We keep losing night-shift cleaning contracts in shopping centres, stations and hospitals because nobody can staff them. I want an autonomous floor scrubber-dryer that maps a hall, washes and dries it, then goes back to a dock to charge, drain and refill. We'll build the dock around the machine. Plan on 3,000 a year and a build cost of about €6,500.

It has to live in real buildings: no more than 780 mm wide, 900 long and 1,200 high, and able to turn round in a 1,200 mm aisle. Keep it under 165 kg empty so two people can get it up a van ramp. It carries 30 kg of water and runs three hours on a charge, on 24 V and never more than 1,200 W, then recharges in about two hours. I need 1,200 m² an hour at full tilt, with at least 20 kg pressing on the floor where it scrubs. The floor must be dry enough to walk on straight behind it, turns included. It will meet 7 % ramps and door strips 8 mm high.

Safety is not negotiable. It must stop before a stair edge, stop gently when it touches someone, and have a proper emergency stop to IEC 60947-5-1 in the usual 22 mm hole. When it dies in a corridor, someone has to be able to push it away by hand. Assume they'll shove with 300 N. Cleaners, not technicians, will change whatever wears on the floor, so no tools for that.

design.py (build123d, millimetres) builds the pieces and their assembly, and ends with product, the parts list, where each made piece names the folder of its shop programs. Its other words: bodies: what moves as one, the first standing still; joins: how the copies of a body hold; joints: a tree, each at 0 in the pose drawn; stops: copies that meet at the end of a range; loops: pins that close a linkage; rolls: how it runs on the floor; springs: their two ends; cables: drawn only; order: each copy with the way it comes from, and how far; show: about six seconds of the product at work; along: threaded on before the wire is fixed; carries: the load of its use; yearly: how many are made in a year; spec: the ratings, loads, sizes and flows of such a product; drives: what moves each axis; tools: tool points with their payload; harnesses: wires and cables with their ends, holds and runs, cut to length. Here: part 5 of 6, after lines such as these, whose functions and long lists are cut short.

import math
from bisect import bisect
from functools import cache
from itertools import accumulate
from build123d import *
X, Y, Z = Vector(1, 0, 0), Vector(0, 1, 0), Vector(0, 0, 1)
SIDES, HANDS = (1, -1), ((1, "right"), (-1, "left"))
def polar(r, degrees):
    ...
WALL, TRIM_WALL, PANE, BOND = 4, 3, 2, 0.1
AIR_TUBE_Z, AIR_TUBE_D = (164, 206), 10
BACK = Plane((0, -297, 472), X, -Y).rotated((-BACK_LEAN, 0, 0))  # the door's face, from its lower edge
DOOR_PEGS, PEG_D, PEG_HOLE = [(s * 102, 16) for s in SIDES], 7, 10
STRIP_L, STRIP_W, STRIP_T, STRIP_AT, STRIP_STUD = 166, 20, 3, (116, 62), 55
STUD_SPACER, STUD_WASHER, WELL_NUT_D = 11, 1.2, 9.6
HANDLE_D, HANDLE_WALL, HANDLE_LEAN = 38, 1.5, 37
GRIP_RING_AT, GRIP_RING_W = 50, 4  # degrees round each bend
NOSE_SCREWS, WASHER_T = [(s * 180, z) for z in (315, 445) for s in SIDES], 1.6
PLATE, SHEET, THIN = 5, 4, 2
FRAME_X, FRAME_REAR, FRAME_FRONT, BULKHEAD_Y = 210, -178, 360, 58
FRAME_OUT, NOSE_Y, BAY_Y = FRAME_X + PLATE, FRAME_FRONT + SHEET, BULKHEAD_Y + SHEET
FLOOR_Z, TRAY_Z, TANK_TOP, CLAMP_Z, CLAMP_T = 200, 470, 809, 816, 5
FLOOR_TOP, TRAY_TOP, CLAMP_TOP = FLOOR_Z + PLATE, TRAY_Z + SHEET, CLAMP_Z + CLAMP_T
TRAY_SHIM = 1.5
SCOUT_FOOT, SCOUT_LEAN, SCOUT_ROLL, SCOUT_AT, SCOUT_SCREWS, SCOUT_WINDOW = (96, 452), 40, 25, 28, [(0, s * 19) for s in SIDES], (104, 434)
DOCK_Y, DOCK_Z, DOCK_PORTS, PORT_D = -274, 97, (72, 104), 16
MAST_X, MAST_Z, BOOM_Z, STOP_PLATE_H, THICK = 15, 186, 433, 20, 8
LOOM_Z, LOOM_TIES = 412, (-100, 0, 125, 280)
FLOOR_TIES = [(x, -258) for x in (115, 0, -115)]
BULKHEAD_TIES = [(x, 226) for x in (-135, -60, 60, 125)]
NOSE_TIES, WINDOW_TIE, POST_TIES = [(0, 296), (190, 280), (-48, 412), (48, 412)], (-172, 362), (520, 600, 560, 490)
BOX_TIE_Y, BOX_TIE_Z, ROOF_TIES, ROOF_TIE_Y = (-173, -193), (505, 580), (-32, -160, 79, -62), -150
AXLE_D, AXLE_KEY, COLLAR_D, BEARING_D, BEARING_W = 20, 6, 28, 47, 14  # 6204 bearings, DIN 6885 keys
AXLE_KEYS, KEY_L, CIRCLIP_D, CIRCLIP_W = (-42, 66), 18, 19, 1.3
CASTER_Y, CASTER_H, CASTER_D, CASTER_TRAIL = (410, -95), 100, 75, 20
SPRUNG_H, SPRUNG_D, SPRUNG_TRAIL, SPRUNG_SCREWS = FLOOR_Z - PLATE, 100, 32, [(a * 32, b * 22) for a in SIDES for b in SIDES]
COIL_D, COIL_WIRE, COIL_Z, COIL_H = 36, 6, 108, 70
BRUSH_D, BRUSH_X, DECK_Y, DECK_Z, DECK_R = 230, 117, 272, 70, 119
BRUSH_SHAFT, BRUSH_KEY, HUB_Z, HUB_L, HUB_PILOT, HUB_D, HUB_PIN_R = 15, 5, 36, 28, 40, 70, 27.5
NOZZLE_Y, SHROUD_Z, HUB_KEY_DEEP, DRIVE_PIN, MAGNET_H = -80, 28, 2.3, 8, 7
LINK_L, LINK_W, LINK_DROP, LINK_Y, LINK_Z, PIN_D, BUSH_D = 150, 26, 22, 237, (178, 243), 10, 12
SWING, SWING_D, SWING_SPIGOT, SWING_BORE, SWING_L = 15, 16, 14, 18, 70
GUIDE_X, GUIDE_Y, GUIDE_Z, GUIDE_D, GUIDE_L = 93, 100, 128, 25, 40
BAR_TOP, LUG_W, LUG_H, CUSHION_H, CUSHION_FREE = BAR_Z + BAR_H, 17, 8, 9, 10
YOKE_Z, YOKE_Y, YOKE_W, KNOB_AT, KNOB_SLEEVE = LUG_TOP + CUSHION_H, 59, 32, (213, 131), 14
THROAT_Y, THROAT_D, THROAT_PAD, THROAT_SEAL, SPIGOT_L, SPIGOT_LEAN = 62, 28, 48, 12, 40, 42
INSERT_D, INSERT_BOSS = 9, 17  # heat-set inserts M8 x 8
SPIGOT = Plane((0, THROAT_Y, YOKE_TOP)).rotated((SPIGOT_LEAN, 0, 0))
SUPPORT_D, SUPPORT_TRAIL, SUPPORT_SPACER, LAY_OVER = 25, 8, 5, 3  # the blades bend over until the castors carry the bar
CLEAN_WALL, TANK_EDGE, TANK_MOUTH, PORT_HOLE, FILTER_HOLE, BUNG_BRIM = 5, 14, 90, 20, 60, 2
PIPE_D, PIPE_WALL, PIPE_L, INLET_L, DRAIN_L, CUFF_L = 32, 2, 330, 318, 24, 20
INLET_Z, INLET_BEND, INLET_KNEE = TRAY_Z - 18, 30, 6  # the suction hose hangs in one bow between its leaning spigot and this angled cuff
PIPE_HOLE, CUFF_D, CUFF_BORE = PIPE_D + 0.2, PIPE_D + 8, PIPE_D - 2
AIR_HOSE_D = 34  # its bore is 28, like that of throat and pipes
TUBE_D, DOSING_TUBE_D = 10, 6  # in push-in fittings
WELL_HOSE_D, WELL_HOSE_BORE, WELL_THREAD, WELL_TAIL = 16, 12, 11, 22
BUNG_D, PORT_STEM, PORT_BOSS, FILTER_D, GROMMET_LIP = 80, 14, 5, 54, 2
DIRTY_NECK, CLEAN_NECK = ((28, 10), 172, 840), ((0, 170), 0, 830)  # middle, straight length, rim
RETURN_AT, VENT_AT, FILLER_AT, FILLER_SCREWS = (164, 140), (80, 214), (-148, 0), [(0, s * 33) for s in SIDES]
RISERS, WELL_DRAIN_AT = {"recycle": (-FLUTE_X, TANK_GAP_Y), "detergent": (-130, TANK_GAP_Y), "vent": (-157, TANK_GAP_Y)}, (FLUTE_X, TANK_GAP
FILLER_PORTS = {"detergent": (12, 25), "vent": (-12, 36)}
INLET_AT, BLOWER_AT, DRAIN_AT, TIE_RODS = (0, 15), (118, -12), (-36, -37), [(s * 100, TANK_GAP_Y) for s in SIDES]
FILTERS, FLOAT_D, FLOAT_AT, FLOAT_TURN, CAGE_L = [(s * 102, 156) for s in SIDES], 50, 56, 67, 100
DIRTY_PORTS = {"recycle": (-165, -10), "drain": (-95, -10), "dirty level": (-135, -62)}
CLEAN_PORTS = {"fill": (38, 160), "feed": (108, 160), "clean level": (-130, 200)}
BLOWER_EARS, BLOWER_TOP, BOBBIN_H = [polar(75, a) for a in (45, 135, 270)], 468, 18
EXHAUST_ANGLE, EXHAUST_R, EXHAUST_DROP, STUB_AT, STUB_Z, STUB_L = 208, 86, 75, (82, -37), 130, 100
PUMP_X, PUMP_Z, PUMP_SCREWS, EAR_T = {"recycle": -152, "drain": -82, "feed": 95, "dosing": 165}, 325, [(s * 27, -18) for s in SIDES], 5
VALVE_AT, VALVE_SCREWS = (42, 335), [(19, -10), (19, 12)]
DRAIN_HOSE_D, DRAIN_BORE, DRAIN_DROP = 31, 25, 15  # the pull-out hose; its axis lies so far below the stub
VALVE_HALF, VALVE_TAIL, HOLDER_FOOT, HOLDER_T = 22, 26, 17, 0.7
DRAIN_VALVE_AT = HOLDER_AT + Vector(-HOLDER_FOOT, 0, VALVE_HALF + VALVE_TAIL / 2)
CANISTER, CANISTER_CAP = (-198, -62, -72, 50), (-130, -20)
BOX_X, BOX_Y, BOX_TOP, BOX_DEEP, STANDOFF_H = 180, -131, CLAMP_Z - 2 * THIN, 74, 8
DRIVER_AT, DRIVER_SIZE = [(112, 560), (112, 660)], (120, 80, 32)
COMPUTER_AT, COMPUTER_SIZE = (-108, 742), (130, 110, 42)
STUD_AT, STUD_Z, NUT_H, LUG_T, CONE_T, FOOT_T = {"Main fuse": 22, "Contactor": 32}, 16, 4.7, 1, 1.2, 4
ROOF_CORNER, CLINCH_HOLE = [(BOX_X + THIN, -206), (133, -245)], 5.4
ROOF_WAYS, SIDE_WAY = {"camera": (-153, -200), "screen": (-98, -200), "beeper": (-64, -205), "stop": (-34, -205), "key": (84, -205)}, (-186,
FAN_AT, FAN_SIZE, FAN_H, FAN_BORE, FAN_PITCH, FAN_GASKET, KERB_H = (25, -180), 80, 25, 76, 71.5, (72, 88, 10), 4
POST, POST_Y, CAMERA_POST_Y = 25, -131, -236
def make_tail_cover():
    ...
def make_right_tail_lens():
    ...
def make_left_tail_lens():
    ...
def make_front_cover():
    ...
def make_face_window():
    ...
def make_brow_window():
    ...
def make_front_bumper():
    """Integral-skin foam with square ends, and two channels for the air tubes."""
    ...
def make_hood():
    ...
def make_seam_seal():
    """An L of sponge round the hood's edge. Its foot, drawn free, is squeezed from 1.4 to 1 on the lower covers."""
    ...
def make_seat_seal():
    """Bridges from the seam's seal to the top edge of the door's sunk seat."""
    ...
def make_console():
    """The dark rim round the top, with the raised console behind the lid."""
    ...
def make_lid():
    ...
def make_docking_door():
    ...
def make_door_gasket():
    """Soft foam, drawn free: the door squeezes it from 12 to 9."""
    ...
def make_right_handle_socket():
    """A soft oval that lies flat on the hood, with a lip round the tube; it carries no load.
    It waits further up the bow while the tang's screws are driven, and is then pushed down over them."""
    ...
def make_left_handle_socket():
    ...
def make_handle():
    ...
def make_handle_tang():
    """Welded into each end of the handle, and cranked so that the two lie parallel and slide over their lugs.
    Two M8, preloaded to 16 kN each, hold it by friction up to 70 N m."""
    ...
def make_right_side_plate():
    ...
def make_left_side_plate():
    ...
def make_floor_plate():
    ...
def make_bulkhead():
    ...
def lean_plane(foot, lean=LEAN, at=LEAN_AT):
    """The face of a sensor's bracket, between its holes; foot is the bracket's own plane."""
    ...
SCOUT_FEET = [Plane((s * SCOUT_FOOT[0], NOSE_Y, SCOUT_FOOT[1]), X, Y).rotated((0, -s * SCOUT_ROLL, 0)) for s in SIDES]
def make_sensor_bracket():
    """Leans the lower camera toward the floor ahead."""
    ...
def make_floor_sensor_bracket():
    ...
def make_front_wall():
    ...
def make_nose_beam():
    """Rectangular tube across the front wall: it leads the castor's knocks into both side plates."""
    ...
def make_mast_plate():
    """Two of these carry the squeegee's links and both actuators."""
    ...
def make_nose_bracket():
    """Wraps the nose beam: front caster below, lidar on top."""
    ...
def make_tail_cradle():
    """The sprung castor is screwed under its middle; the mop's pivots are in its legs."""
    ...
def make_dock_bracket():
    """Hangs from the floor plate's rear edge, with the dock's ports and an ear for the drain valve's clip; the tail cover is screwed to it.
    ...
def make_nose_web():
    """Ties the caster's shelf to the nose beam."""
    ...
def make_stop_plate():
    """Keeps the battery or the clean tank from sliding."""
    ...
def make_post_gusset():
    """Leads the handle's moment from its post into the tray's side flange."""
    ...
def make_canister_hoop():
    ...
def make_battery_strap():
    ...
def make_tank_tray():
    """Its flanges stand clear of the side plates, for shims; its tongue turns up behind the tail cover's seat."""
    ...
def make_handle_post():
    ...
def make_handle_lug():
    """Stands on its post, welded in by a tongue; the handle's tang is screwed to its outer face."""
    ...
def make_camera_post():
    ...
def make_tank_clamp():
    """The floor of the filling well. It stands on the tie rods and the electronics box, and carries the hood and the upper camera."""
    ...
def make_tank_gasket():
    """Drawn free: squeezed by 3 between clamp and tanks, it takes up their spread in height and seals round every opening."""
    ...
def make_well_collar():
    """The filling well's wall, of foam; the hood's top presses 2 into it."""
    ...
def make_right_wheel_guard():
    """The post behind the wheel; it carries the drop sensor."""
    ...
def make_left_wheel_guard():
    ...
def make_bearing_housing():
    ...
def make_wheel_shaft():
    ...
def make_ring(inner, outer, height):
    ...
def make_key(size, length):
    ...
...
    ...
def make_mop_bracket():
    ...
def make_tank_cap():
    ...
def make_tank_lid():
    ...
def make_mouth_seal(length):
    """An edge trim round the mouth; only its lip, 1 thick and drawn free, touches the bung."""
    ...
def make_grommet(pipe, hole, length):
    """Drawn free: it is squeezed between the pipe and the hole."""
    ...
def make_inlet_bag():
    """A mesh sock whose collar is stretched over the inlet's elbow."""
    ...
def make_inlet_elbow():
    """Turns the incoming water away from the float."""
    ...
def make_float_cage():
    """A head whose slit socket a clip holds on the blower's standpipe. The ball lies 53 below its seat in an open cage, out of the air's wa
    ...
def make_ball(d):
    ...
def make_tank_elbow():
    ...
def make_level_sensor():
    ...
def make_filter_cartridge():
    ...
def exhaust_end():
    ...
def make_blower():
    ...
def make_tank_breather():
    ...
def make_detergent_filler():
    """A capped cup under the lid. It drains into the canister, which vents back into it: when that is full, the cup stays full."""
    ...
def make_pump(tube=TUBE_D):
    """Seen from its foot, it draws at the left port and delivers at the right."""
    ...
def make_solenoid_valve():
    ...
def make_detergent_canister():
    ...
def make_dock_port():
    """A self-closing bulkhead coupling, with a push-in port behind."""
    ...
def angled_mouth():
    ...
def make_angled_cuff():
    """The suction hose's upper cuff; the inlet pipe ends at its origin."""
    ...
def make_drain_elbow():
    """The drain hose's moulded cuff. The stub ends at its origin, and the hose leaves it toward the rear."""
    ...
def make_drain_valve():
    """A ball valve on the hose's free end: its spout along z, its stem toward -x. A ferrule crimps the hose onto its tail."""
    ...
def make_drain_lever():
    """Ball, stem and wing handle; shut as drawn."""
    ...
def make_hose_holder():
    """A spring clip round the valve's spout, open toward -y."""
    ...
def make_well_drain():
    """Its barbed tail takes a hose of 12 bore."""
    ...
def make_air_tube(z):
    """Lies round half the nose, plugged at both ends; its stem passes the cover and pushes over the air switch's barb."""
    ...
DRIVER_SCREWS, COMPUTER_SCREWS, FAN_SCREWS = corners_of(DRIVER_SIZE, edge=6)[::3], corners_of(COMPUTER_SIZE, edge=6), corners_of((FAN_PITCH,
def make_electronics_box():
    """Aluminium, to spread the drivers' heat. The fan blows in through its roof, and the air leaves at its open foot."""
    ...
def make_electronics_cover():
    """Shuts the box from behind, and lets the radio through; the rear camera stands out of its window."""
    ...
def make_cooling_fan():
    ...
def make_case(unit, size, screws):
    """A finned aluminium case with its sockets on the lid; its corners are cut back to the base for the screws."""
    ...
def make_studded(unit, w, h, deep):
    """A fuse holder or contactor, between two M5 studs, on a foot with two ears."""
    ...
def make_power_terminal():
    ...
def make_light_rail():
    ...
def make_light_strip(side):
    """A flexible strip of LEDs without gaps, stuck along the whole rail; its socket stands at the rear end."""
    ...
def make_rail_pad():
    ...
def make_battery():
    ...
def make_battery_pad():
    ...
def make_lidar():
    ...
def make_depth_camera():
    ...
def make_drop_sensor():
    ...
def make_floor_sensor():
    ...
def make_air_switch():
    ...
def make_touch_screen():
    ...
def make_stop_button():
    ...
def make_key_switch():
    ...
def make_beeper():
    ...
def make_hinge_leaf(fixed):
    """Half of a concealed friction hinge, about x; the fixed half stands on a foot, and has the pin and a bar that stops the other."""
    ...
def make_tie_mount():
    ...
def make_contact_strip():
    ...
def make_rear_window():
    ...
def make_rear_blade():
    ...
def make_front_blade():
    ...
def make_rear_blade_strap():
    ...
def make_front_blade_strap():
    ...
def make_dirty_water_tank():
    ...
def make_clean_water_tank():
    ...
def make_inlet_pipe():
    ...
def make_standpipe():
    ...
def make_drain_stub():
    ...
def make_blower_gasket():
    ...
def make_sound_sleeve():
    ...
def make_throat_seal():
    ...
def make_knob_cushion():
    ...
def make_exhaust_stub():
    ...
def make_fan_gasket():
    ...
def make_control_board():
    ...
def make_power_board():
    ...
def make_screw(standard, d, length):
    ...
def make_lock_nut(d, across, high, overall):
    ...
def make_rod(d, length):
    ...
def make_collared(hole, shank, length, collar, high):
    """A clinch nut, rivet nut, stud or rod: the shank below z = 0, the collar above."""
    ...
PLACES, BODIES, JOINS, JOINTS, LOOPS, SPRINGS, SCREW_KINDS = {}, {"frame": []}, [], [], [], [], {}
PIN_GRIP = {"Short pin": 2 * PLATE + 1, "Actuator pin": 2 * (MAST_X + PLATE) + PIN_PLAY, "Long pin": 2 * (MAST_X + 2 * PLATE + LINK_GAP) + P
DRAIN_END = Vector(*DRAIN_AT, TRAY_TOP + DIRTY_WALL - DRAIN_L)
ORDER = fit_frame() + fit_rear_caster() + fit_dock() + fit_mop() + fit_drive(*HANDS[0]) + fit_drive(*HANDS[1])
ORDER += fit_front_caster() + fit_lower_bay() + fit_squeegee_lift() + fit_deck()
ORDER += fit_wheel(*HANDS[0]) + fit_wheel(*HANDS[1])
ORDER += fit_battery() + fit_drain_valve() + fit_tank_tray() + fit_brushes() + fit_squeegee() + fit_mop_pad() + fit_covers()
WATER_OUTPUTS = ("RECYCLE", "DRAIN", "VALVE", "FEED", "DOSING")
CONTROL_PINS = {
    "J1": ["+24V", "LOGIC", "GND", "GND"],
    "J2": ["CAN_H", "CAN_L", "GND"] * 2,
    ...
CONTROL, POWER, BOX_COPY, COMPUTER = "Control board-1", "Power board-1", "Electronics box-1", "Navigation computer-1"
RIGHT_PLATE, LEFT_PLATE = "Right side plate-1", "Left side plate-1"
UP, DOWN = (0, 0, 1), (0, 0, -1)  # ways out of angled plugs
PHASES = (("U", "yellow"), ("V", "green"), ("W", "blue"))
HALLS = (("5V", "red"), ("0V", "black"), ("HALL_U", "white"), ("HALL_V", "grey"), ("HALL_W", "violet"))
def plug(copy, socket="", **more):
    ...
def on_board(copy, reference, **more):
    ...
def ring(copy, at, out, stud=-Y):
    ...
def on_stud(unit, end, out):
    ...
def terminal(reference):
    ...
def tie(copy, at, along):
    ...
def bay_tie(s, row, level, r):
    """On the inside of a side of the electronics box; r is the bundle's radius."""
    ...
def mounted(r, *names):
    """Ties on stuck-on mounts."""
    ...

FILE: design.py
def breakout(at, along):
    return {"at": at, "along": tuple(along)}


def side_ties(plate, x, count=3):
    return {f"side{k}": tie(plate, (x, y, LOOM_Z), Y) for k, y in enumerate(LOOM_TIES[:count], 1)}


def motor_wires(name, start, end, gauge, amps, signals=()):
    cores = [(net, f"{gauge} silicone {colour}", amps) for net, colour in PHASES] + [(net, f"AWG22 silicone {colour}", 0.4 if "BRAKE" in net else 0.05) for net, colour in signals]
    return [[f"{name}_{net}", f"{start}.{k}", f"{end}.{k}", size, load] for k, (net, size, load) in enumerate(cores, 1)]


def from_control(reference, end, pins, size, amps):
    """Wires from pins of a control board's socket to pins 1, 2, ... of a unit."""
    colours = {"+": "red", "G": "black"}
    nets = [CONTROL_PINS[reference][pin - 1] for pin in pins]
    return [[net, f"{reference}.{pin}", f"{end}.{k}", f"{size} {colours.get(net[0], ('white', 'blue', 'yellow')[pin % 3])}", amps] for k, (net, pin) in enumerate(zip(nets, pins), 1)]


def pair(net, start, end, size, amps):
    """Pin 1 is minus and pin 2 plus, at both ends."""
    return [["GND", start + ".1", end + ".1", size + " black", amps], [net, start + ".2", end + ".2", size + " red", amps]]


def usb(start, end):
    return {"kind": "USB cable", "d": 4, "from": start, "to": end, "amps": 0.9}


def covered(cover, *runs):
    return [{"via": run, "cover": cover} for run in runs]


def harness(name, ends, runs, holds=(), wires=(), cables=(), after="@tank tray"):
    return {"name": name, "after": after, "ends": ends, "holds": dict(holds), "runs": runs, "wires": list(wires), "cables": list(cables)}


def power_harnesses():
    heavy, light = "10 mm2 silicone", "6 mm2 silicone"
    links = (
        ("Fuse link", "BAT", on_stud("Main fuse", -1, Z), "J1", ["a", 170, (-32, -155, 615), (-32, -156, 680), "b"]),
        ("Contactor feed", "BAT", on_stud("Contactor", 1, Z), "J8", ["a", 45, "b"]),
        ("Drive link", "DRIVE", on_stud("Contactor", -1, X), "J2", ["a", 135, (36, -152, 640), "b"]),
    )
    supplies = (
        ("Traction supply", "TRACTION", "J4", "Traction driver-1", "AWG12 silicone", 12.5, ["a", 260, (135, -205, 750), (85, -218, 620), "b"]),
        ("Tool supply", "TOOLS", "J5", "Tool driver-1", "AWG12 silicone", 24, ["a", 155, (95, -200, 765), (75, -216, 710), "b"]),
        ("Computer supply", "COMPUTER", "J7", COMPUTER, "AWG20 silicone", 1.5, ["a", 110, (-18, -200, 780), (-42, -212, 776), "b"]),
    )
    plus, minus = (ring(f"Contact stud-{k}", BACK.from_local_coords((STRIP_STUD, v, -TRIM_WALL - STUD_WASHER)), -X, -BACK.z_dir) for k, v in zip((1, 3), STRIP_AT))
    inline = lambda way, mate: {"by": "SB50", "at": (16, -266, 630), "out": (way, 0, 0), "row": (0, 0, 1), "mates": mate, "keyed": "blue housing", "after": "@door"}
    return [
        *(harness(name, {"a": end, "b": terminal(ref)}, [run], wires=[[net, "a.1", "b.1", heavy + " red", 45]], after="@electronics") for name, net, end, ref, run in links),
        *(
            harness(name, {"a": on_board(POWER, ref, keyed="label"), "b": plug(unit, "power", keyed="label")}, [run], wires=pair(net, "a", "b", size, amps), after="@electronics")
            for name, net, ref, unit, size, amps, run in supplies
        ),
        harness(
            "Control supply", {"outputs": on_board(POWER, "J9"), "logic": on_board(POWER, "J6", keyed="label"), "b": on_board(CONTROL, "J1")},
            [["outputs", 220, (22, -192, 760), (-30, -192, 705), (-52, -184, 655), "b"], ["logic", 190, (-4, -180, 762), (-36, -176, 705), (-54, -176, 660), "b"]],
            wires=[
                ["+24V", "outputs.2", "b.1", "AWG18 silicone red", 4.6], ["GND", "outputs.1", "b.3", "AWG18 silicone black", 4.6],
                ["LOGIC", "logic.2", "b.2", "AWG22 silicone orange", 0.8], ["GND", "logic.1", "b.4", "AWG22 silicone black", 0.8],
            ],
            after="@electronics",
        ),
        harness(
            "Battery lead", {"pack": plug("Battery-1", "main", keyed="red housing"), "fuse": on_stud("Main fuse", 1, -Z), "minus": terminal("J3")},
            [["pack", 125, (52, -180, 505), "fuse"], ["pack", 170, (50, -225, 530), "post", 225, (35, -215, 700), (58, -170, 742), "minus"]],
            {"post": tie("Camera post-1", (0, CAMERA_POST_Y + 3.5, POST_TIES[1]), Z)},
            [["PACK", "pack.2", "fuse.1", heavy + " red", 45], ["GND", "pack.1", "minus.1", heavy + " black", 45]],
        ),
        # A loop behind the seat lets the door come 200 off, to part the plug pair
        harness(
            "Charge lead",
            {"pack": plug("Battery-1", "charge", keyed="grey housing"), "fuse": on_stud("Charge fuse", -1, -X), "dock": on_stud("Charge fuse", 1, X), "door": inline(1, "Door lead.plug")},
            [
                ["pack", 145, (-110, -205, 497), (-140, -170, 502), "fuse"], ["pack", 100, (-55, -228, 492), "post"], ["dock", 120, (-28, -170, 500), (-34, -205, 494), "post"],
                {"via": ["post", 315, (42, -229, 488), (72, -244, 487), (105, -257, 502), (122, -256, 560), (104, -258, 620), "door"], "cover": "braid"},
            ],
            {"post": tie("Camera post-1", (0, CAMERA_POST_Y + 5, POST_TIES[3]), X)},
            [["CHARGE+", "pack.2", "fuse.1", light + " red", 35], ["CHARGE-", "pack.1", "door.1", light + " black", 35], ["DOCK+", "dock.1", "door.2", light + " red", 35]],
        ),
        harness(
            "Door lead", {"plus": plus, "minus": minus, "plug": inline(-1, "Charge lead.door")},
            [["plus", 145, (-20, -272, 588), (-44, -264, 610), "plug"], ["minus", 210, (-20, -272, 545), (-62, -258, 590), "plug"]],
            wires=[["DOCK+", "plug.2", "plus.1", light + " red", 35], ["CHARGE-", "plug.1", "minus.1", light + " black", 35]], after="Stud washer-1",
        ),
    ]


def traction_loom():
    ends, wires = {"drop": plug("Traction driver-1", "drop")}, []
    signals = HALLS + (("ENCODER_A", "orange"), ("ENCODER_B", "pink"), ("BRAKE+", "brown"), ("BRAKE-", "blue"))
    for k, (_, side) in enumerate(HANDS):
        ends |= {side: plug("Traction driver-1", side, keyed="housing colour"), side + "_motor": plug(f"Drive gearmotor-{k + 1}"), side + "_eye": plug(f"Drop sensor-{k + 1}")}
        ends[side + "_brake"] = plug(f"Brake switch-{k + 1}")
        wires += motor_wires(side.upper() + "_WHEEL", side, side + "_motor", "AWG18", 6.3, signals)
        wires += [[f"{side.upper()}_{net}", f"drop.{2 * k + 6 + pin}", f"{side}_brake.{pin}", "AWG22 silicone " + colour, 0.02] for pin, net, colour in ((1, "ENABLE_24V", "red"), (2, "ENABLE", "white"))]
        for pin, (net, colour) in enumerate((("24V", "brown"), ("0V", "blue"), ("OUT", "black")), 1):
            wires.append([f"{side.upper()}_DROP_{net}", f"drop.{3 * k + pin}", f"{side}_eye.{pin}", "AWG24 silicone " + colour, 0.05])
    holds = {"bay": bay_tie(1, 1, 0, 6.5), "corner": breakout((200, -250, FLOOR_Z), Z)} | mounted(6, "flank")
    holds |= {f"floor{k}": tie("Floor plate-1", (*at, FLOOR_Z - 4.5), X) for k, at in enumerate(FLOOR_TIES, 1)}
    runs = [["right", 125, (135, -212, 562), (166, -202, 545), "bay"], ["left", 140, (115, -218, 545), (156, -210, 545), "bay"], ["drop", 75, (150, -200, 540), "bay"]]
    runs += covered(
        "braid",
        ["bay", 175, (186, -178, 430), "flank", 195, (200, -205, 272), "corner", 115, (180, -260, 172), "floor1", 120, "floor2", 120, "floor3"],
        ["corner", 140, (208, -268, 160), (188, -284, 140), "right_motor"], ["corner", 125, (212, -232, 175), (228, -195, 178), "right_eye"],
        ["floor3", 135, (-155, -282, 186), (-172, -280, 156), "left_motor"], ["floor3", 195, (-195, -245, 188), (-228, -198, 182), "left_eye"],
        ["corner", 100, (214, -262, 178), (222, -264, 156), "right_brake"], ["floor3", 160, (-185, -268, 186), (-210, -266, 160), "left_brake"],
    )
    return harness("Traction loom", ends, runs, holds, wires)


def tool_loom():
    ends = {"fan": plug("Tool driver-1", "blower"), "blower": plug("Blower-1")}
    wires = motor_wires("BLOWER", "fan", "blower", "AWG16", 11.7)
    for k, (_, side) in enumerate(HANDS):
        ends |= {side: plug("Tool driver-1", side, keyed="housing colour"), side + "_motor": plug(f"Brush gearmotor-{k + 1}")}
        wires += motor_wires(side.upper() + "_BRUSH", side, side + "_motor", "AWG18", 6.3, HALLS)
    holds = {"high": bay_tie(1, 0, 1, 6.5), "bay": bay_tie(1, 0, 0, 6.5)} | mounted(3.5, "boom1", "boom2")
    runs = [["right", 90, (162, -206, 622), "high"], ["left", 120, (140, -212, 632), (170, -195, 612), "high"], ["fan", 115, (165, -207, 655), (173, -190, 620), "high"]]
    runs += covered(
        "braid",
        ["high", 80, "bay", 160, (185, -168, 435), "side1", 105, "side2", 135, (192, 60, 414), "side3", 165, (175, 185, 440), "boom1", 200, (0, 182, 424), "boom2"],
        ["side1", 240, (198, -55, 370), (180, -25, 300), (135, -14, 288), "blower"],
        ["side3", 300, (190, 215, 405), (130, 262, 345), "right_motor"], ["boom2", 270, (-112, 168, 430), (-125, 215, 360), "left_motor"],
    )
    return harness("Tool loom", ends, runs, holds | side_ties(RIGHT_PLATE, FRAME_X - 6.5), wires)


def water_loom():
    ends = {ref: on_board(CONTROL, ref) for ref in ("J3", "J4")} | {use: plug("Dosing pump-1" if use == "dosing" else f"Pump-{k}", keyed="branch length") for k, use in enumerate(PUMP_X, 1)}
    ends |= {"valve": plug("Solenoid valve-1", keyed="branch length"), "dirty": plug("Level sensor-1", keyed="branch length"), "clean": plug("Level sensor-2"), "soap": plug("Detergent canister-1", keyed="branch length")}
    ends |= {name: plug(f"Actuator case-{k}", keyed="branch length") for k, name in enumerate(("squeegee", "deck"), 1)}
    size = "AWG22 silicone"
    wires = [wire for k, net in enumerate(WATER_OUTPUTS, 1) for wire in from_control("J4", net.lower(), (k + 8, k), size, 0.85)]
    wires += [wire for k, tank in enumerate(("dirty", "clean", "soap"), 6) for wire in from_control("J4", tank, (k, k + 8), size, 0.01)]
    wires += from_control("J3", "squeegee", (1, 2, 7, 6, 3), size, 1.5) + from_control("J3", "deck", (4, 5, 9, 10, 8), size, 1.5)
    holds = {"bay": bay_tie(-1, 0, 0, 6)} | side_ties(LEFT_PLATE, 6 - FRAME_X, 4) | mounted(4, "fall")
    holds |= {f"wall{k}": tie("Bulkhead-1", (x, BAY_Y + 4, z), X) for k, (x, z) in enumerate(BULKHEAD_TIES, 1)}
    runs = [["J3", 75, (-158, -180, 542), "bay"], ["J4", 140, (-115, -190, 545), (-165, -190, 540), "bay"]]
    runs += covered(
        "braid",
        ["bay", 160, (-185, -168, 435), "side1", 105, "side2", 135, (-192, 60, 418), "side3", 160, "side4", 150, (-170, 325, 413), "deck"],
        ["side2", 150, (-190, 62, 404), "fall", 160, (-186, 76, 262), "wall1", 80, "wall2", 130, (0, 77, 229), "wall3", 70, "wall4"],
        ["side3", 225, (-188, 215, 410), (-140, 272, 414), "squeegee"],
    )
    runs += [
        ["side1", 75, (-200, -68, 432), "dirty"], ["side3", 110, (-200, 185, 440), "clean"], ["wall1", 75, (-162, 80, 226), "recycle"], ["wall1", 80, (-95, 84, 230), "drain"],
        ["wall3", 65, (36, 74, 236), "valve"], ["wall3", 65, (88, 84, 232), "feed"], ["wall4", 70, (158, 84, 232), "dosing"], ["side2", 120, (-190, 18, 424), (-178, -22, 430), "soap"],
    ]
    return harness("Water loom", ends, runs, holds, wires)


def nose_loom():
    ends = {"J5": on_board(CONTROL, "J5"), "net": plug(COMPUTER, "lidar", exit=DOWN), "usb": plug(COMPUTER, "lower camera", exit=DOWN), "camera": plug("Depth camera-1")}
    ends |= {"data": plug("Lidar-1", "data"), "lidar": plug("Lidar-1", "power")}
    size = "AWG22 silicone"
    wires = from_control("J5", "lidar", (10, 7), size, 0.2)
    for k, (_, side) in enumerate(HANDS):
        ends |= {side: plug(f"Air switch-{k + 1}"), side + "_eye": plug(f"Floor sensor-{k + 1}", exit=tuple(lean_plane(SCOUT_FEET[k], SCOUT_LEAN).y_dir))}
        wires += from_control("J5", side, (2 * k + 1, 2 * k + 2, k + 11), size, 0.01) + from_control("J5", side + "_eye", (k + 8, k + 13, k + 5), size, 0.05)
    holds = {"high": bay_tie(-1, 1, 1, 6.5), "bay": bay_tie(-1, 1, 0, 6.5)} | side_ties(LEFT_PLATE, -FRAME_OUT - 6.5)
    holds["nose"] = tie("Front wall-1", (WINDOW_TIE[0], FRAME_FRONT - 6, WINDOW_TIE[1]), X)
    for name, (x, z), along in zip(("wall", "end", "left_low", "right_low"), NOSE_TIES, (X, X, Z, Z)):
        holds[name] = tie("Front wall-1", (x, NOSE_Y + 2.6, z), along)
    runs = [["net", 135, (-160, -202, 645), "high"], ["usb", 140, (-145, -204, 645), "high"], ["J5", 80, (-165, -190, 612), "high"]]
    runs += covered("braid", ["high", 78, "bay", 190, (-205, -190, 440), (-222, -160, 420), "side1", 105, "side2", 130, "side3", 270, (-226, 195, 385), (-205, 255, 362), (-202, 328, 362), "nose"])
    runs += [
        ["nose", 115, (-120, 372, 368), "camera"], ["nose", 230, (-135, 368, 335), (-135, 394, 262), (-100, 401, 229), "data"],
        ["nose", 245, (-130, 368, 335), (-122, 400, 255), (-80, 416, 229), "lidar"], ["nose", 185, (-120, 364, 345), (-70, 368, 350), (-50, 367, 385), "left_low", 47, "left_eye"],
        ["nose", 200, (-115, 368, 348), (-60, 372, 306), "wall", 155, (42, 368, 312), (50, 368, 360), "right_low", 47, "right_eye"],
        # The bumper's leads are long enough to be plugged in before the front cover is pushed home
        ["wall", 200, "end", 285, (228, 340, 300), (240, 270, 340), (245, 300, 345), "right"], ["side3", 345, (-245, 170, 370), (-255, 215, 300), (-248, 300, 325), "left"],
    ]
    return harness("Nose loom", ends, runs, holds, wires, [usb("usb", "camera"), {"kind": "Cat6", "d": 5, "from": "net", "to": "data"}])


def signal_harnesses():
    fine, bus = "AWG24 silicone", (("CAN_H", "yellow"), ("CAN_L", "green"), ("GND", "black"))
    hops = (("computer", 0, "J2"), ("J2", 3, "traction"), ("traction", 0, "tools"), ("tools", 0, "pack"))
    roof = [tie(BOX_COPY, (x, ROOF_TIE_Y, BOX_TOP + 2 * THIN + 2.3), Y) for x in ROOF_TIES]
    through_roof = lambda way: [(*ROOF_WAYS[way], CLAMP_Z + z) for z in (-10, 6)]
    out_at_side = lambda s: [(s * (BOX_X + x), *SIDE_WAY) for x in (-12, 10)]
    return [
        harness(
            "CAN loom", {"computer": plug(COMPUTER, "can", keyed="label"), "J2": on_board(CONTROL, "J2"), "traction": plug("Traction driver-1", "can"), "tools": plug("Tool driver-1", "can"), "pack": plug("Battery-1", "can")},
            covered("twisted", ["computer", 135, (-78, -208, 680), (-64, -180, 622), "J2"], ["J2", 180, (-30, -185, 600), (45, -200, 545), "traction"], ["traction", 130, (55, -203, 588), "tools"], ["tools", 250, (100, -228, 575), (125, -222, 500), "pack"]),
            wires=[[net, f"{a}.{k + row}", f"{b}.{k}", f"{fine} {colour}", 0.05] for a, row, b in hops for k, (net, colour) in enumerate(bus, 1)],
        ),
        harness(
            "Light loom", {"J7": on_board(CONTROL, "J7"), **{side: plug(side.title() + " light strip-1") for _, side in HANDS}},
            [["J7", 135, (-50, -215, 530), "post", 400, (70, -232, 560), (120, -228, 690), *out_at_side(1), "right"], ["J7", 380, (-80, -210, 575), (-110, -224, 690), *out_at_side(-1), "left"]],
            {"post": tie("Camera post-1", (0, CAMERA_POST_Y + 1.8, POST_TIES[0]), X)}, from_control("J7", "right", (1, 2), fine, 0.1) + from_control("J7", "left", (3, 4), fine, 0.1),
        ),
        harness(
            "Beeper and fan loom", {"J9": on_board(CONTROL, "J9"), "beeper": plug("Beeper-1"), "fan": {"on": "Cooling fan-1", "by": "lead", "at": (FAN_AT[0] - FAN_SIZE / 2, FAN_AT[1] + 25, CLAMP_Z + 16), "out": (-1, 0, 0)}},
            [{"via": ["J9", 315, (-50, -200, 650), (-44, -228, 720), *through_roof("beeper"), "roof"], "cover": "tape"}, ["roof", 115, (-62, -105, 826), "beeper"], ["roof", 85, (-60, -128, 826), (-44, -140, 834), "fan"]],
            {"roof": roof[3]}, from_control("J9", "beeper", (1, 2), fine, 0.02) + from_control("J9", "fan", (3, 4), fine, 0.1),
        ),
        harness(
            "Stop loom", {"J6": on_board(CONTROL, "J6"), "coil": plug("Contactor-1"), "stop": plug("Stop button-1")},
            [["J6", 165, (-45, -205, 620), "fork"], ["coil", 95, (-12, -220, 665), "fork", 180, *through_roof("stop"), "roof", 145, (-32, -100, 830), (-10, -85, 850), "stop"]],
            {"roof": roof[0], "fork": breakout((-25, -220, 710), Z)},
            [["+24V_AUX", "J6.1", "stop.1", fine + " red", 0.2], ["COIL+", "stop.2", "coil.2", fine + " orange", 0.2], ["COIL-", "coil.1", "stop.3", fine + " brown", 0.2], ["COIL", "stop.4", "J6.2", fine + " blue", 0.2]],
        ),
        harness(
            "Key lead", {"pack": plug("Battery-1", "switch"), "key": plug("Key switch-1")},
            [["pack", 195, (-115, -228, 490), (-50, -232, 520), "post", 365, (-12, -230, 640), (50, -232, 740), *through_roof("key"), "roof", 140, (70, -100, 832), "key"]],
            {"post": tie("Camera post-1", (-12, CAMERA_POST_Y + 1.8, POST_TIES[2]), Z), "roof": roof[2]},
            [["WAKE", "pack.1", "key.1", fine + " white", 0.01], ["WAKE_RETURN", "pack.2", "key.2", fine + " grey", 0.01]],
        ),
        harness("Screen lead", {"a": plug(COMPUTER, "screen", exit=UP), "b": plug("Touch screen-1")}, [["a", 215, *through_roof("screen"), (-105, -170, 860), (-72, -145, 850), "b"]], cables=[usb("a", "b")]),
        harness("Rear camera lead", {"a": plug(COMPUTER, "rear camera", exit=DOWN), "b": plug("Depth camera-2", exit=(0, 1, 0))}, [["a", 100, (-64, -208, 684), "b"]], cables=[usb("a", "b")]),
        harness(
            "Upper camera lead", {"a": plug(COMPUTER, "upper camera", exit=UP), "b": plug("Depth camera-3")},
            [["a", 120, *through_roof("camera"), (-155, -182, 836), "roof", 160, (-170, -105, 824), (-214, -65, 828), "clamp1", 145, "clamp2", 290, (-212, 180, 824), (-190, 240, 806), (-140, 300, 780), "b"]],
            {"roof": roof[1]} | mounted(2.2, "clamp1", "clamp2"), cables=[usb("a", "b")],
        ),
    ]


# ================================================================ hoses
def hose(d, start, *through, end, finish="clear"):
    """Its ends are (point, way out of the fitting) or (point, way, body); the points between lie on the frame."""
    (a, out, *first), (b, back, *last) = start, end
    points = [Vector(p) for p in (a, *through, b)]
    between = [["frame", tuple(p), tuple((after - before).normalized())] for before, p, after in zip(points, points[1:], points[2:])]
    return {"d": d, "finish": finish, "through": [[*(first or ["frame"]), tuple(a), tuple(out)], *between, [*(last or ["frame"]), tuple(b), tuple(-back)]]}


def hoses():
    # Each tube is pushed into its fittings, each wide hose into its cuffs; only their runs are drawn
    inlet, outlet = (lambda use, s=s: ((PUMP_X[use] + s * 13, BAY_Y + 27, PUMP_Z + 62), Z) for s in (-1, 1))
    elbow = lambda at, way: ((at[0], at[1] + way * 28, TRAY_TOP - 26), Y * way)
    port = lambda k: ((DOCK_PORTS[k], DOCK_Y + 24, DOCK_Z), Y)
    valve = lambda x, y, z, way: ((VALVE_AT[0] + x, BAY_Y + y, VALVE_AT[1] + z), way)
    head = lambda k, s: ((FILTERS[k][0] + s * 9, FILTERS[k][1] - 28, TANK_TOP + 22), -Y)
    nozzle = lambda s: ((s * BRUSH_X, DECK_Y + NOZZLE_Y, DECK_Z + PLATE + 20), Z, "deck")
    canister = lambda x, y, way: ((CANISTER_CAP[0] + x, CANISTER_CAP[1] + y, FLOOR_TOP + 178), way)
    filler = lambda use: ((FILLER_AT[0] + FILLER_PORTS[use][0], FILLER_AT[1] + 36, CLAMP_TOP + FILLER_PORTS[use][1]), Y)
    riser = lambda at: [(*at, z) for z in (TRAY_Z - 8, TRAY_Z, TRAY_TOP + 16, TANK_TOP - 16, CLAMP_Z, CLAMP_TOP + 4)]
    wide = lambda *way, end: hose(AIR_HOSE_D, *way, end=end, finish="dark grey plastic")
    return [
        wide((SPIGOT.offset(SPIGOT_L).origin, SPIGOT.z_dir, "squeegee"), (0, -19, 268), end=(angled_mouth().origin + (*INLET_AT, INLET_Z), angled_mouth().z_dir)),  # suction: a wire-reinforced stretch hose
        wide((exhaust_end(), -Z), exhaust_end() - Z * 45, end=((*STUB_AT, STUB_Z + STUB_L), Z)),  # exhaust
        # Emptying by hand: the valve is opened over a gully, or unclipped and drawn out under the skirt with 250 of this hose
        hose(
            DRAIN_HOSE_D, (DRAIN_END + Vector(0, -20, -DRAIN_DROP), -Y), (DRAIN_AT[0], -205, 443), (-17, -249, 443), (29, -266, 439), (88, -270, 414), (112, -272, 362),
            (88, -275, 312), (30, -277, 294), (-25, -279, 290), (-78, -283, 266), DRAIN_VALVE_AT + Z * 52, DRAIN_VALVE_AT + Z * 38, end=(DRAIN_VALVE_AT + Z * VALVE_HALF, Z), finish="dark grey plastic",
        ),
        hose(WELL_HOSE_D, ((*WELL_DRAIN_AT, CLAMP_TOP - WELL_THREAD), -Z), *riser(WELL_DRAIN_AT)[2::-1], (60, 125, 426), (52, 168, 370), end=((46, 170, 230), Z)),  # the well drains ahead of the squeegee
        # Recycling: dirty tank, pump, both filters, clean tank
        hose(TUBE_D, elbow(DIRTY_PORTS["recycle"], 1), end=inlet("recycle")),
        hose(TUBE_D, outlet("recycle"), (-108, 112, 420), (-66, 100, 438), *riser(RISERS["recycle"]), (-72, 84, 846), (-104, 98, 842), end=head(1, -1)),
        hose(TUBE_D, head(1, 1), (-60, 108, 830), (60, 112, 832), end=head(0, -1)),
        hose(TUBE_D, head(0, 1), (134, 94, 836), end=((RETURN_AT[0], RETURN_AT[1] - 28, TANK_TOP + 26), -Y)),
        # Draining and filling at the dock
        hose(TUBE_D, elbow(DIRTY_PORTS["drain"], 1), end=inlet("drain")),
        hose(TUBE_D, outlet("drain"), (-56, 62, 418), (-38, 38, 385), (-40, 6, 300), (-40, -16, 225), (-28, -34, 182), (10, -48, 164), (62, -100, 152), end=port(0)),
        hose(TUBE_D, port(1), (84, -110, 145), (40, -34, 172), (30, -12, 230), (30, 14, 380), (36, 62, 444), end=elbow(CLEAN_PORTS["fill"], -1)),
        # Clean tank, pump, valve, both brushes
        hose(TUBE_D, elbow(CLEAN_PORTS["feed"], -1), end=inlet("feed")),
        hose(TUBE_D, outlet("feed"), (98, 112, 410), (62, 114, 402), end=valve(0, 36, 34, Z)),
        hose(TUBE_D, valve(0, 60, 0, Y), (85, 165, 270), end=nozzle(1)),
        hose(TUBE_D, valve(-20, 20, 0, -X), (-18, 82, 335), (-44, 120, 330), (-85, 165, 270), end=nozzle(-1)),
        # Detergent: filler, canister and its vent, dosing pump, valve
        hose(TUBE_D, filler("detergent"), *riser(RISERS["detergent"])[::-1], (-128, 62, 412), end=canister(8, 31, Y)),
        hose(TUBE_D, filler("vent"), *riser(RISERS["vent"])[::-1], (-145, 62, 412), end=canister(-8, 31, Y)),
        hose(DOSING_TUBE_D, canister(28, 11, Vector(*polar(1, 50))), (-55, 30, 402), (0, 46, 402), (32, 52, 410), (60, 68, 416), (110, 72, 428), (146, 82, 416), end=inlet("dosing")),
        hose(DOSING_TUBE_D, outlet("dosing"), (160, 70, 404), (66, 70, 400), end=valve(0, 16, 34, Z)),
    ]


HOSES, HARNESSES = hoses(), [*power_harnesses(), traction_loom(), tool_loom(), water_loom(), nose_loom(), *signal_harnesses()]

# ================================================================ the product
def placed(piece, shape):
    return [place * shape for place in PLACES[piece]]


def made(folder, material, finish):
    return {"folder": folder, "material": material, "finish": finish}


def bought(name, material, finish, grams, **more):
    return {"bought": name, "material": material, "finish": finish, "grams": grams, **more}


def threads(d, places, start, end, male=False):
    pitch = {3: 0.5, 4: 0.7, 5: 0.8, 6: 1, 8: 1.25, 14: 1.5, 16: 1, 22: 1}[d]
    return [{"male": male, "d": d, "pitch": pitch, "from": [x, y, start], "to": [x, y, end]} for x, y in places]


BRUSH = "disc brush 230, polypropylene, with steel keeper"
DRIVE = "brushless helical-bevel gear motor 24 V 150 W 45:1, 17 N m at 66 rpm, IP65, with spring brake, hand release with monitor switch, and encoder 1024 lines"
BRUSH_MOTOR = "brushless planetary gear motor 24 V 150 W 3000 rpm, 11:1, IP65, Hall encoder"

ACTUATOR = "self-locking linear actuator 24 V 750 N, stroke 50, with bushed eyes, potentiometer and limit switches"
CASTER = "swivel castor 75, 100 kg, stainless"
SPRUNG_CASTER = "spring-loaded swivel castor 100, 100 kg, preload 380 N, 12 N/mm, travel 21 between its own stops, stainless"
SUPPORT = "swivel castor 25 with stem M8, stainless"
WHEEL = "keyed wheel 300 x 48, polyurethane on aluminium"
HINGE = "concealed torque hinge 40 wide, on a foot, 1 N m, with stop"
FLOAT_VALVE = "push-on float shut-off for 32 pipe, with ball 50"
DRAIN_VALVE = "ball valve DN20 with spout and crimped hose tail 25"
LED_STRIP = "blue COB LED strip 24 V 2 W, 10 x 350, IP65, self-adhesive, with end socket"
STEM = threads(PORT_STEM, [(0, 0)], -PORT_BOSS, 10, male=True)
STUD_THREADS = {unit: threads(5, [(0, s * at) for s in SIDES], STUD_Z, STUD_Z + 10, male=True) for unit, at in STUD_AT.items()}
STOP = "emergency stop button 22 mm, two NC contacts"

if __name__ == "__main__":
    assembly = Compound(children=[
        *placed("Tail cover", make_tail_cover()),  # Tail cover
        *placed("Right tail lens", make_right_tail_lens()),  # Right tail lens
        *placed("Left tail lens", make_left_tail_lens()),  # Left tail lens
        *placed("Front cover", make_front_cover()),  # Front cover
        *placed("Hood", make_hood()),  # Hood
        *placed("Face window", make_face_window()),  # Face window
        *placed("Brow window", make_brow_window()),  # Brow window
        *placed("Rear window", make_rear_window()),  # Rear window
        *placed("Front bumper", make_front_bumper()),  # Front bumper
        *placed("Console", make_console()),  # Console
        *placed("Lid", make_lid()),  # Lid
        *placed("Docking door", make_docking_door()),  # Docking door
        *placed("Door gasket", make_door_gasket()),  # Door gasket
        *placed("Contact strip", make_contact_strip()),  # Contact strip
        *placed("Right handle socket", make_right_handle_socket()),  # Right handle socket
        *placed("Left handle socket", make_left_handle_socket()),  # Left handle socket
        *placed("Handle", make_handle()),  # Handle
        *placed("Handle tang", make_handle_tang()),  # Handle tang
        *placed("Hub cap", make_hub_cap()),  # Hub cap
        *placed("Floor plate", make_floor_plate()),  # Floor plate
        *placed("Right side plate", make_right_side_plate()),  # Right side plate
        *placed("Left side plate", make_left_side_plate()),  # Left side plate
        *placed("Bulkhead", make_bulkhead()),  # Bulkhead
        *placed("Front wall", make_front_wall()),  # Front wall
        *placed("Mast plate", make_mast_plate()),  # Mast plate
        *placed("Guide bridge", make_guide_bridge()),  # Guide bridge
        *placed("Nose bracket", make_nose_bracket()),  # Nose bracket
        *placed("Nose beam", make_nose_beam()),  # Nose beam
        *placed("Sensor bracket", make_sensor_bracket()),  # Sensor bracket
        *placed("Floor sensor bracket", make_floor_sensor_bracket()),  # Floor sensor bracket
        *placed("Tail cradle", make_tail_cradle()),  # Tail cradle
        *placed("Dock bracket", make_dock_bracket()),  # Dock bracket
        *placed("Exhaust stub", make_exhaust_stub()),  # Exhaust stub
        *placed("Canister hoop", make_canister_hoop()),  # Canister hoop
        *placed("Tank tray", make_tank_tray()),  # Tank tray
        *placed("Handle post", make_handle_post()),  # Handle post
        *placed("Handle lug", make_handle_lug()),  # Handle lug
        *placed("Camera post", make_camera_post()),  # Camera post
        *placed("Right wheel guard", make_right_wheel_guard()),  # Right wheel guard
        *placed("Left wheel guard", make_left_wheel_guard()),  # Left wheel guard
        *placed("Mop bracket", make_mop_bracket()),  # Mop bracket
        *placed("Deck plate", make_deck_plate()),  # Deck plate
        *placed("Pressure plate", make_pressure_plate()),  # Pressure plate
        *placed("Deck cheek", make_deck_cheek()),  # Deck cheek
        *placed("Deck lug", make_deck_lug()),  # Deck lug
        *placed("Swing block", make_swing_block()),  # Swing block
        *placed("Swing cheek", make_swing_cheek()),  # Swing cheek
        *placed("Nose web", make_nose_web()),  # Nose web
        *placed("Stop plate", make_stop_plate()),  # Stop plate
        *placed("Post gusset", make_post_gusset()),  # Post gusset
        *placed("Battery strap", make_battery_strap()),  # Battery strap
        *placed("Lift link", make_lift_link()),  # Lift link
        *placed("Squeegee arm", make_squeegee_arm()),  # Squeegee arm
        *placed("Squeegee yoke", make_squeegee_yoke()),  # Squeegee yoke
        *placed("Hose spigot", make_hose_spigot()),  # Hose spigot
        *placed("Swing pin", make_swing_pin()),  # Swing pin
        *placed("Tank clamp", make_tank_clamp()),  # Tank clamp
        *placed("Electronics box", make_electronics_box()),  # Electronics box
        *placed("Electronics cover", make_electronics_cover()),  # Electronics cover
        *placed("Light rail", make_light_rail()),  # Light rail
        *placed("Mop plate", make_mop_plate()),  # Mop plate
        *placed("Bearing housing", make_bearing_housing()),  # Bearing housing
        *placed("Wheel shaft", make_wheel_shaft()),  # Wheel shaft
        *placed("Brush hub", make_brush_hub()),  # Brush hub
        *placed("Brush shroud", make_brush_shroud()),  # Brush shroud
        *placed("Squeegee bar", make_squeegee_bar()),  # Squeegee bar
        *placed("Throat seal", make_throat_seal()),  # Throat seal
        *placed("Knob cushion", make_knob_cushion()),  # Knob cushion
        *placed("Rear blade", make_rear_blade()),  # Rear blade
        *placed("Front blade", make_front_blade()),  # Front blade
        *placed("Rear blade strap", make_rear_blade_strap()),  # Rear blade strap
        *placed("Front blade strap", make_front_blade_strap()),  # Front blade strap
        *placed("Dirty water tank", make_dirty_water_tank()),  # Dirty water tank
        *placed("Clean water tank", make_clean_water_tank()),  # Clean water tank
        *placed("Tank cap", make_tank_cap()),  # Tank cap
        *placed("Tank lid", make_tank_lid()),  # Tank lid
        *placed("Tank gasket", make_tank_gasket()),  # Tank gasket
        *placed("Well collar", make_well_collar()),  # Well collar
        *placed("Inlet pipe", make_inlet_pipe()),  # Inlet pipe
        *placed("Standpipe", make_standpipe()),  # Standpipe
        *placed("Drain stub", make_drain_stub()),  # Drain stub
        *placed("Blower gasket", make_blower_gasket()),  # Blower gasket
        *placed("Fan gasket", make_fan_gasket()),  # Fan gasket
        *placed("Sound sleeve", make_sound_sleeve()),  # Sound sleeve
        *placed("Control board", make_control_board()),  # Control board
        *placed("Power board", make_power_board()),  # Power board
        *placed("Drive gearmotor", make_drive_gearmotor()),  # Drive gearmotor
        *placed("Drive output", make_drive_output()),  # Drive output
        *placed("Brake lever", make_brake_lever()),  # Brake lever
        *placed("Brake switch", make_brake_switch()),  # Brake switch
        *placed("Bearing outer ring", make_ring(28.7, BEARING_D, BEARING_W)),  # Bearing outer ring
        *placed("Bearing inner ring", make_ring(AXLE_D, 28.6, BEARING_W)),  # Bearing inner ring
        *placed("Shaft seal", make_ring(COLLAR_D, BEARING_D, 7)),  # Shaft seal
        *placed("Circlip", make_clip(CIRCLIP_D, 26, 1.2, 18)),  # Circlip
        *placed("Axle key", make_key(AXLE_KEY, KEY_L)),  # Axle key
        *placed("Brush key", make_key(BRUSH_KEY, KEY_L)),  # Brush key
        *placed("Wheel rim", make_wheel_rim()),  # Wheel rim
        *placed("Tyre", make_tyre()),  # Tyre
        *placed("Axle washer", make_ring(8.4, 32, 3)),  # Axle washer
        *placed("Caster plate", make_caster_plate()),  # Caster plate
        *placed("Caster fork", make_caster_fork()),  # Caster fork
        *placed("Caster wheel", make_roller(CASTER_D, 26, 8.1, 5)),  # Caster wheel
        *placed("Sprung caster plate", make_sprung_caster_plate()),  # Sprung caster plate
        *placed("Sprung caster fork", make_sprung_caster_fork()),  # Sprung caster fork
        *placed("Sprung caster rocker", make_sprung_caster_rocker()),  # Sprung caster rocker
        *placed("Sprung caster wheel", make_roller(SPRUNG_D, 32, 10.1, 6)),  # Sprung caster wheel
        *placed("Caster spring", make_ring(COIL_D - 2 * COIL_WIRE, COIL_D, COIL_H)),  # Caster spring
        *placed("Brush gearmotor", make_brush_gearmotor()),  # Brush gearmotor
        *placed("Brush spindle", make_brush_spindle()),  # Brush spindle
        *placed("Drive pin", make_rod(DRIVE_PIN, 20)),  # Drive pin
        *placed("Brush magnet", make_ring(6.4, 32, MAGNET_H)),  # Brush magnet
        *placed("Disc brush", make_disc_brush()),  # Disc brush
        *placed("Brush keeper", make_ring(16, 36, 2)),  # Brush keeper
        *placed("Water nozzle", make_water_nozzle()),  # Water nozzle
        *placed("Link bush", make_bush(PIN_D, BUSH_D, 18, PLATE + 1)),  # Link bush
        *placed("Swing bush", make_bush(SWING_D, SWING_BORE, 24, 17)),  # Swing bush
        *placed("Short pin", make_clevis_pin(PIN_GRIP["Short pin"])),  # Short pin
        *placed("Actuator pin", make_clevis_pin(PIN_GRIP["Actuator pin"])),  # Actuator pin
        *placed("Long pin", make_clevis_pin(PIN_GRIP["Long pin"])),  # Long pin
        *placed("Pin clip", make_clip(8, 16, 1, 6.8)),  # Pin clip
        *placed("Swing clip", make_clip(12, 23, 1.3, 10.2)),  # Swing clip
        *placed("Actuator case", make_actuator_case()),  # Actuator case
        *placed("Actuator rod", make_actuator_rod()),  # Actuator rod
        *placed("Swing guide", make_ring(8.2, GUIDE_D, GUIDE_L)),  # Swing guide
        *placed("Blower mount", make_bobbin(15, BOBBIN_H, 5, SHEET, 8)),  # Blower mount
        *placed("Blade bolt", make_blade_bolt()),  # Blade bolt
        *placed("Blade nut", make_blade_nut()),  # Blade nut
        *placed("Support stem", make_support_stem()),  # Support stem
        *placed("Support fork", make_support_fork()),  # Support fork
        *placed("Support wheel", make_roller(SUPPORT_D, 12, 4.1, 3)),  # Support wheel
        *placed("Threaded insert", make_ring(8, INSERT_D, -LUG_H)),  # Threaded insert
        *placed("Support nut", make_support_nut()),  # Support nut
        *placed("Support spacer", make_ring(8.4, 13, SUPPORT_SPACER)),  # Support spacer
        *placed("Squeegee knob", make_star_knob(40, 8, 25)),  # Squeegee knob
        *placed("Knob sleeve", make_ring(8, KNOB_SLEEVE, CUSHION_H + THICK)),  # Knob sleeve
        *placed("Mop knob", make_star_knob(32, 5, 9)),  # Mop knob
        *placed("Mop pad", make_mop_pad()),  # Mop pad
        *placed("Inlet bag", make_inlet_bag()),  # Inlet bag
        *placed("Inlet elbow", make_inlet_elbow()),  # Inlet elbow
        *placed("Float cage", make_float_cage()),  # Float cage
        *placed("Float ball", make_ball(FLOAT_D)),  # Float ball
        *placed("Tank boss", make_collared(PORT_STEM, PORT_HOLE, CLEAN_WALL, 28, PORT_BOSS)),  # Tank boss
        *placed("Tank elbow", make_tank_elbow()),  # Tank elbow
        *placed("Level sensor", make_level_sensor()),  # Level sensor
        *placed("Filter cartridge", make_filter_cartridge()),  # Filter cartridge
        *placed("Tie rod", make_collared(0, 8, 375, 0, 0)),  # Tie rod
        *placed("Tie rod nut", make_lock_nut(8, 13, 6.8, 9.2)),  # Tie rod nut
        *placed("Blower", make_blower()),  # Blower
        *placed("Pump", make_pump()),  # Pump
        *placed("Solenoid valve", make_solenoid_valve()),  # Solenoid valve
        *placed("Detergent canister", make_detergent_canister()),  # Detergent canister
        *placed("Dock port", make_dock_port()),  # Dock port
        *placed("Drain elbow", make_drain_elbow()),  # Drain elbow
        *placed("Drain valve", make_drain_valve()),  # Drain valve
        *placed("Drain lever", make_drain_lever()),  # Drain lever
        *placed("Hose holder", make_hose_holder()),  # Hose holder
        *placed("Well drain", make_well_drain()),  # Well drain
        *placed("Lower air tube", make_air_tube(AIR_TUBE_Z[0])),  # Lower air tube
        *placed("Upper air tube", make_air_tube(AIR_TUBE_Z[1])),  # Upper air tube
        *placed("Air switch", make_air_switch()),  # Air switch
        *placed("Battery", make_battery()),  # Battery
        *placed("Main fuse", make_studded("Main fuse", 32, 26, 26)),  # Main fuse
        *placed("Charge fuse", make_studded("Main fuse", 32, 26, 26)),  # Charge fuse
        *placed("Contactor", make_studded("Contactor", 44, 44, 48)),  # Contactor
        *placed("Traction driver", make_case("Traction driver", DRIVER_SIZE, DRIVER_SCREWS)),  # Traction driver
        *placed("Tool driver", make_case("Tool driver", DRIVER_SIZE, DRIVER_SCREWS)),  # Tool driver
        *placed("Navigation computer", make_case("Navigation computer", COMPUTER_SIZE, COMPUTER_SCREWS)),  # Navigation computer
        *placed("Lidar", make_lidar()),  # Lidar
        *placed("Depth camera", make_depth_camera()),  # Depth camera
        *placed("Drop sensor", make_drop_sensor()),  # Drop sensor
        *placed("Floor sensor", make_floor_sensor()),  # Floor sensor
        *placed("Touch screen", make_touch_screen()),  # Touch screen
        *placed("Stop button", make_stop_button()),  # Stop button
        *placed("Panel nut", make_ring(22, 29, 6)),  # Panel nut
        *placed("Hinge base", make_hinge_leaf(fixed=True)),  # Hinge base
        *placed("Hinge leaf", make_hinge_leaf(fixed=False)),  # Hinge leaf
        *placed("Well nut", make_collared(5, WELL_NUT_D, 14, 14, 1)),  # Well nut
        *placed("Contact stud", make_collared(0, 5, 15.2, 6.5, 0.8)),  # Contact stud
        *placed("Stud spacer", make_ring(7, STUD_SPACER, TRIM_WALL)),  # Stud spacer
        *placed("Stud washer", make_ring(5.3, 15, STUD_WASHER)),  # Stud washer
        *placed("Strip nut", make_lock_nut(5, 8, NUT_H, 6.2)),  # Strip nut
        *placed("Contact nut", make_lock_nut(5, 8, NUT_H, 6.2)),  # Contact nut
        *placed("Spring washer", make_ring(5.3, 11, CONE_T)),  # Spring washer
        *placed("Power terminal", make_power_terminal()),  # Power terminal
        *placed("Clinch nut", make_collared(6, 8.7, 0.9, 11, 4)),  # Clinch nut
        *placed("Small clinch nut", make_collared(4, CLINCH_HOLE, 0.9, 7.9, 2)),  # Small clinch nut
        *placed("Standoff", make_ring(3, 4.2, STANDOFF_H)),  # Standoff
        *placed("Tie mount", make_tie_mount()),  # Tie mount
        *placed("Port grommet", make_grommet(PORT_STEM, PORT_HOLE, 9)),  # Port grommet
        *placed("Tube grommet", make_grommet(TUBE_D, PORT_HOLE, 5)),  # Tube grommet
        *placed("Hose grommet", make_grommet(WELL_HOSE_D, PORT_HOLE, 5)),  # Hose grommet
        *placed("Cable grommet", make_grommet(16, PORT_HOLE, 4)),  # Cable grommet
        *placed("Peg grommet", make_grommet(PEG_D, PEG_HOLE, WALL)),  # Peg grommet
        *placed("Mouth seal", make_mouth_seal(CLEAN_NECK[1])),  # Mouth seal
        *placed("Lid seal", make_mouth_seal(DIRTY_NECK[1])),  # Lid seal
        *placed("Filter seal", make_grommet(FILTER_D, FILTER_HOLE, 7)),  # Filter seal
        *placed("Dock port nut", make_ring(PORT_D, 23, 4)),  # Dock port nut
        *placed("Cover washer", make_ring(4.3, 12, WASHER_T)),  # Cover washer
        *placed("Battery pad", make_battery_pad()),  # Battery pad
        *placed("Rail pad", make_rail_pad()),  # Rail pad
        *placed("Seam seal", make_seam_seal()),  # Seam seal
        *placed("Seat seal", make_seat_seal()),  # Seat seal
        *placed("Grip ring", make_ring(HANDLE_D - 1, HANDLE_D + 3, GRIP_RING_W)),  # Grip ring
        *placed("Lock nut", make_lock_nut(6, 10, 5.2, 7)),  # Lock nut
        *placed("Tray shim", make_clip(5.5, 22, TRAY_SHIM, 5.4)),  # Tray shim
        *placed("Hose cuff", make_ring(CUFF_BORE, CUFF_D, CUFF_L)),  # Hose cuff
        *placed("Angled cuff", make_angled_cuff()),  # Angled cuff
        *placed("Hose clip", make_ring(CUFF_D - 0.6, CUFF_D + 1, 9)),  # Hose clip
        *placed("Tank breather", make_tank_breather()),  # Tank breather
        *placed("Detergent filler", make_detergent_filler()),  # Detergent filler
        *placed("Dosing pump", make_pump(DOSING_TUBE_D)),  # Dosing pump
        *placed("Key switch", make_key_switch()),  # Key switch
        *placed("Beeper", make_beeper()),  # Beeper
        *placed("Cooling fan", make_cooling_fan()),  # Cooling fan
        *placed("Right light strip", make_light_strip("Right")),  # Right light strip
        *placed("Left light strip", make_light_strip("Left")),  # Left light strip
        *placed("Button screw M3x10", make_screw("ISO7380", 3, 10)),  # Button screw M3x10
        *placed("Button screw M3x12", make_screw("ISO7380", 3, 12)),  # Button screw M3x12
        *placed("Button screw M3x6", make_screw("ISO7380", 3, 6)),  # Button screw M3x6
        *placed("Button screw M4x30", make_screw("ISO7380", 4, 30)),  # Button screw M4x30
        *placed("Button screw M4x6", make_screw("ISO7380", 4, 6)),  # Button screw M4x6
        *placed("Button screw M4x8", make_screw("ISO7380", 4, 8)),  # Button screw M4x8
        *placed("Button screw M5x12", make_screw("ISO7380", 5, 12)),  # Button screw M5x12
        *placed("Button screw M5x30", make_screw("ISO7380", 5, 30)),  # Button screw M5x30
        *placed("Button screw M5x8", make_screw("ISO7380", 5, 8)),  # Button screw M5x8
        *placed("Button screw M8x16, thread lock", make_screw("ISO7380", 8, 16)),  # Button screw M8x16, thread lock
        *placed("Button screw M8x20, thread lock", make_screw("ISO7380", 8, 20)),  # Button screw M8x20, thread lock
        *placed("Cap screw M4x10, nylon patch", make_screw("ISO4762", 4, 10)),  # Cap screw M4x10, nylon patch
        *placed("Cap screw M5x10, thread lock", make_screw("ISO4762", 5, 10)),  # Cap screw M5x10, thread lock
        *placed("Cap screw M5x10, nylon patch", make_screw("ISO4762", 5, 10)),  # Cap screw M5x10, nylon patch
        *placed("Cap screw M5x12, thread lock", make_screw("ISO4762", 5, 12)),  # Cap screw M5x12, thread lock
        *placed("Cap screw M5x14, thread lock", make_screw("ISO4762", 5, 14)),  # Cap screw M5x14, thread lock
        *placed("Cap screw M5x8, thread lock", make_screw("ISO4762", 5, 8)),  # Cap screw M5x8, thread lock
        *placed("Cap screw M6x10, thread lock", make_screw("ISO4762", 6, 10)),  # Cap screw M6x10, thread lock
        *placed("Cap screw M6x12, thread lock", make_screw("ISO4762", 6, 12)),  # Cap screw M6x12, thread lock
        *placed("Cap screw M6x16, thread lock", make_screw("ISO4762", 6, 16)),  # Cap screw M6x16, thread lock
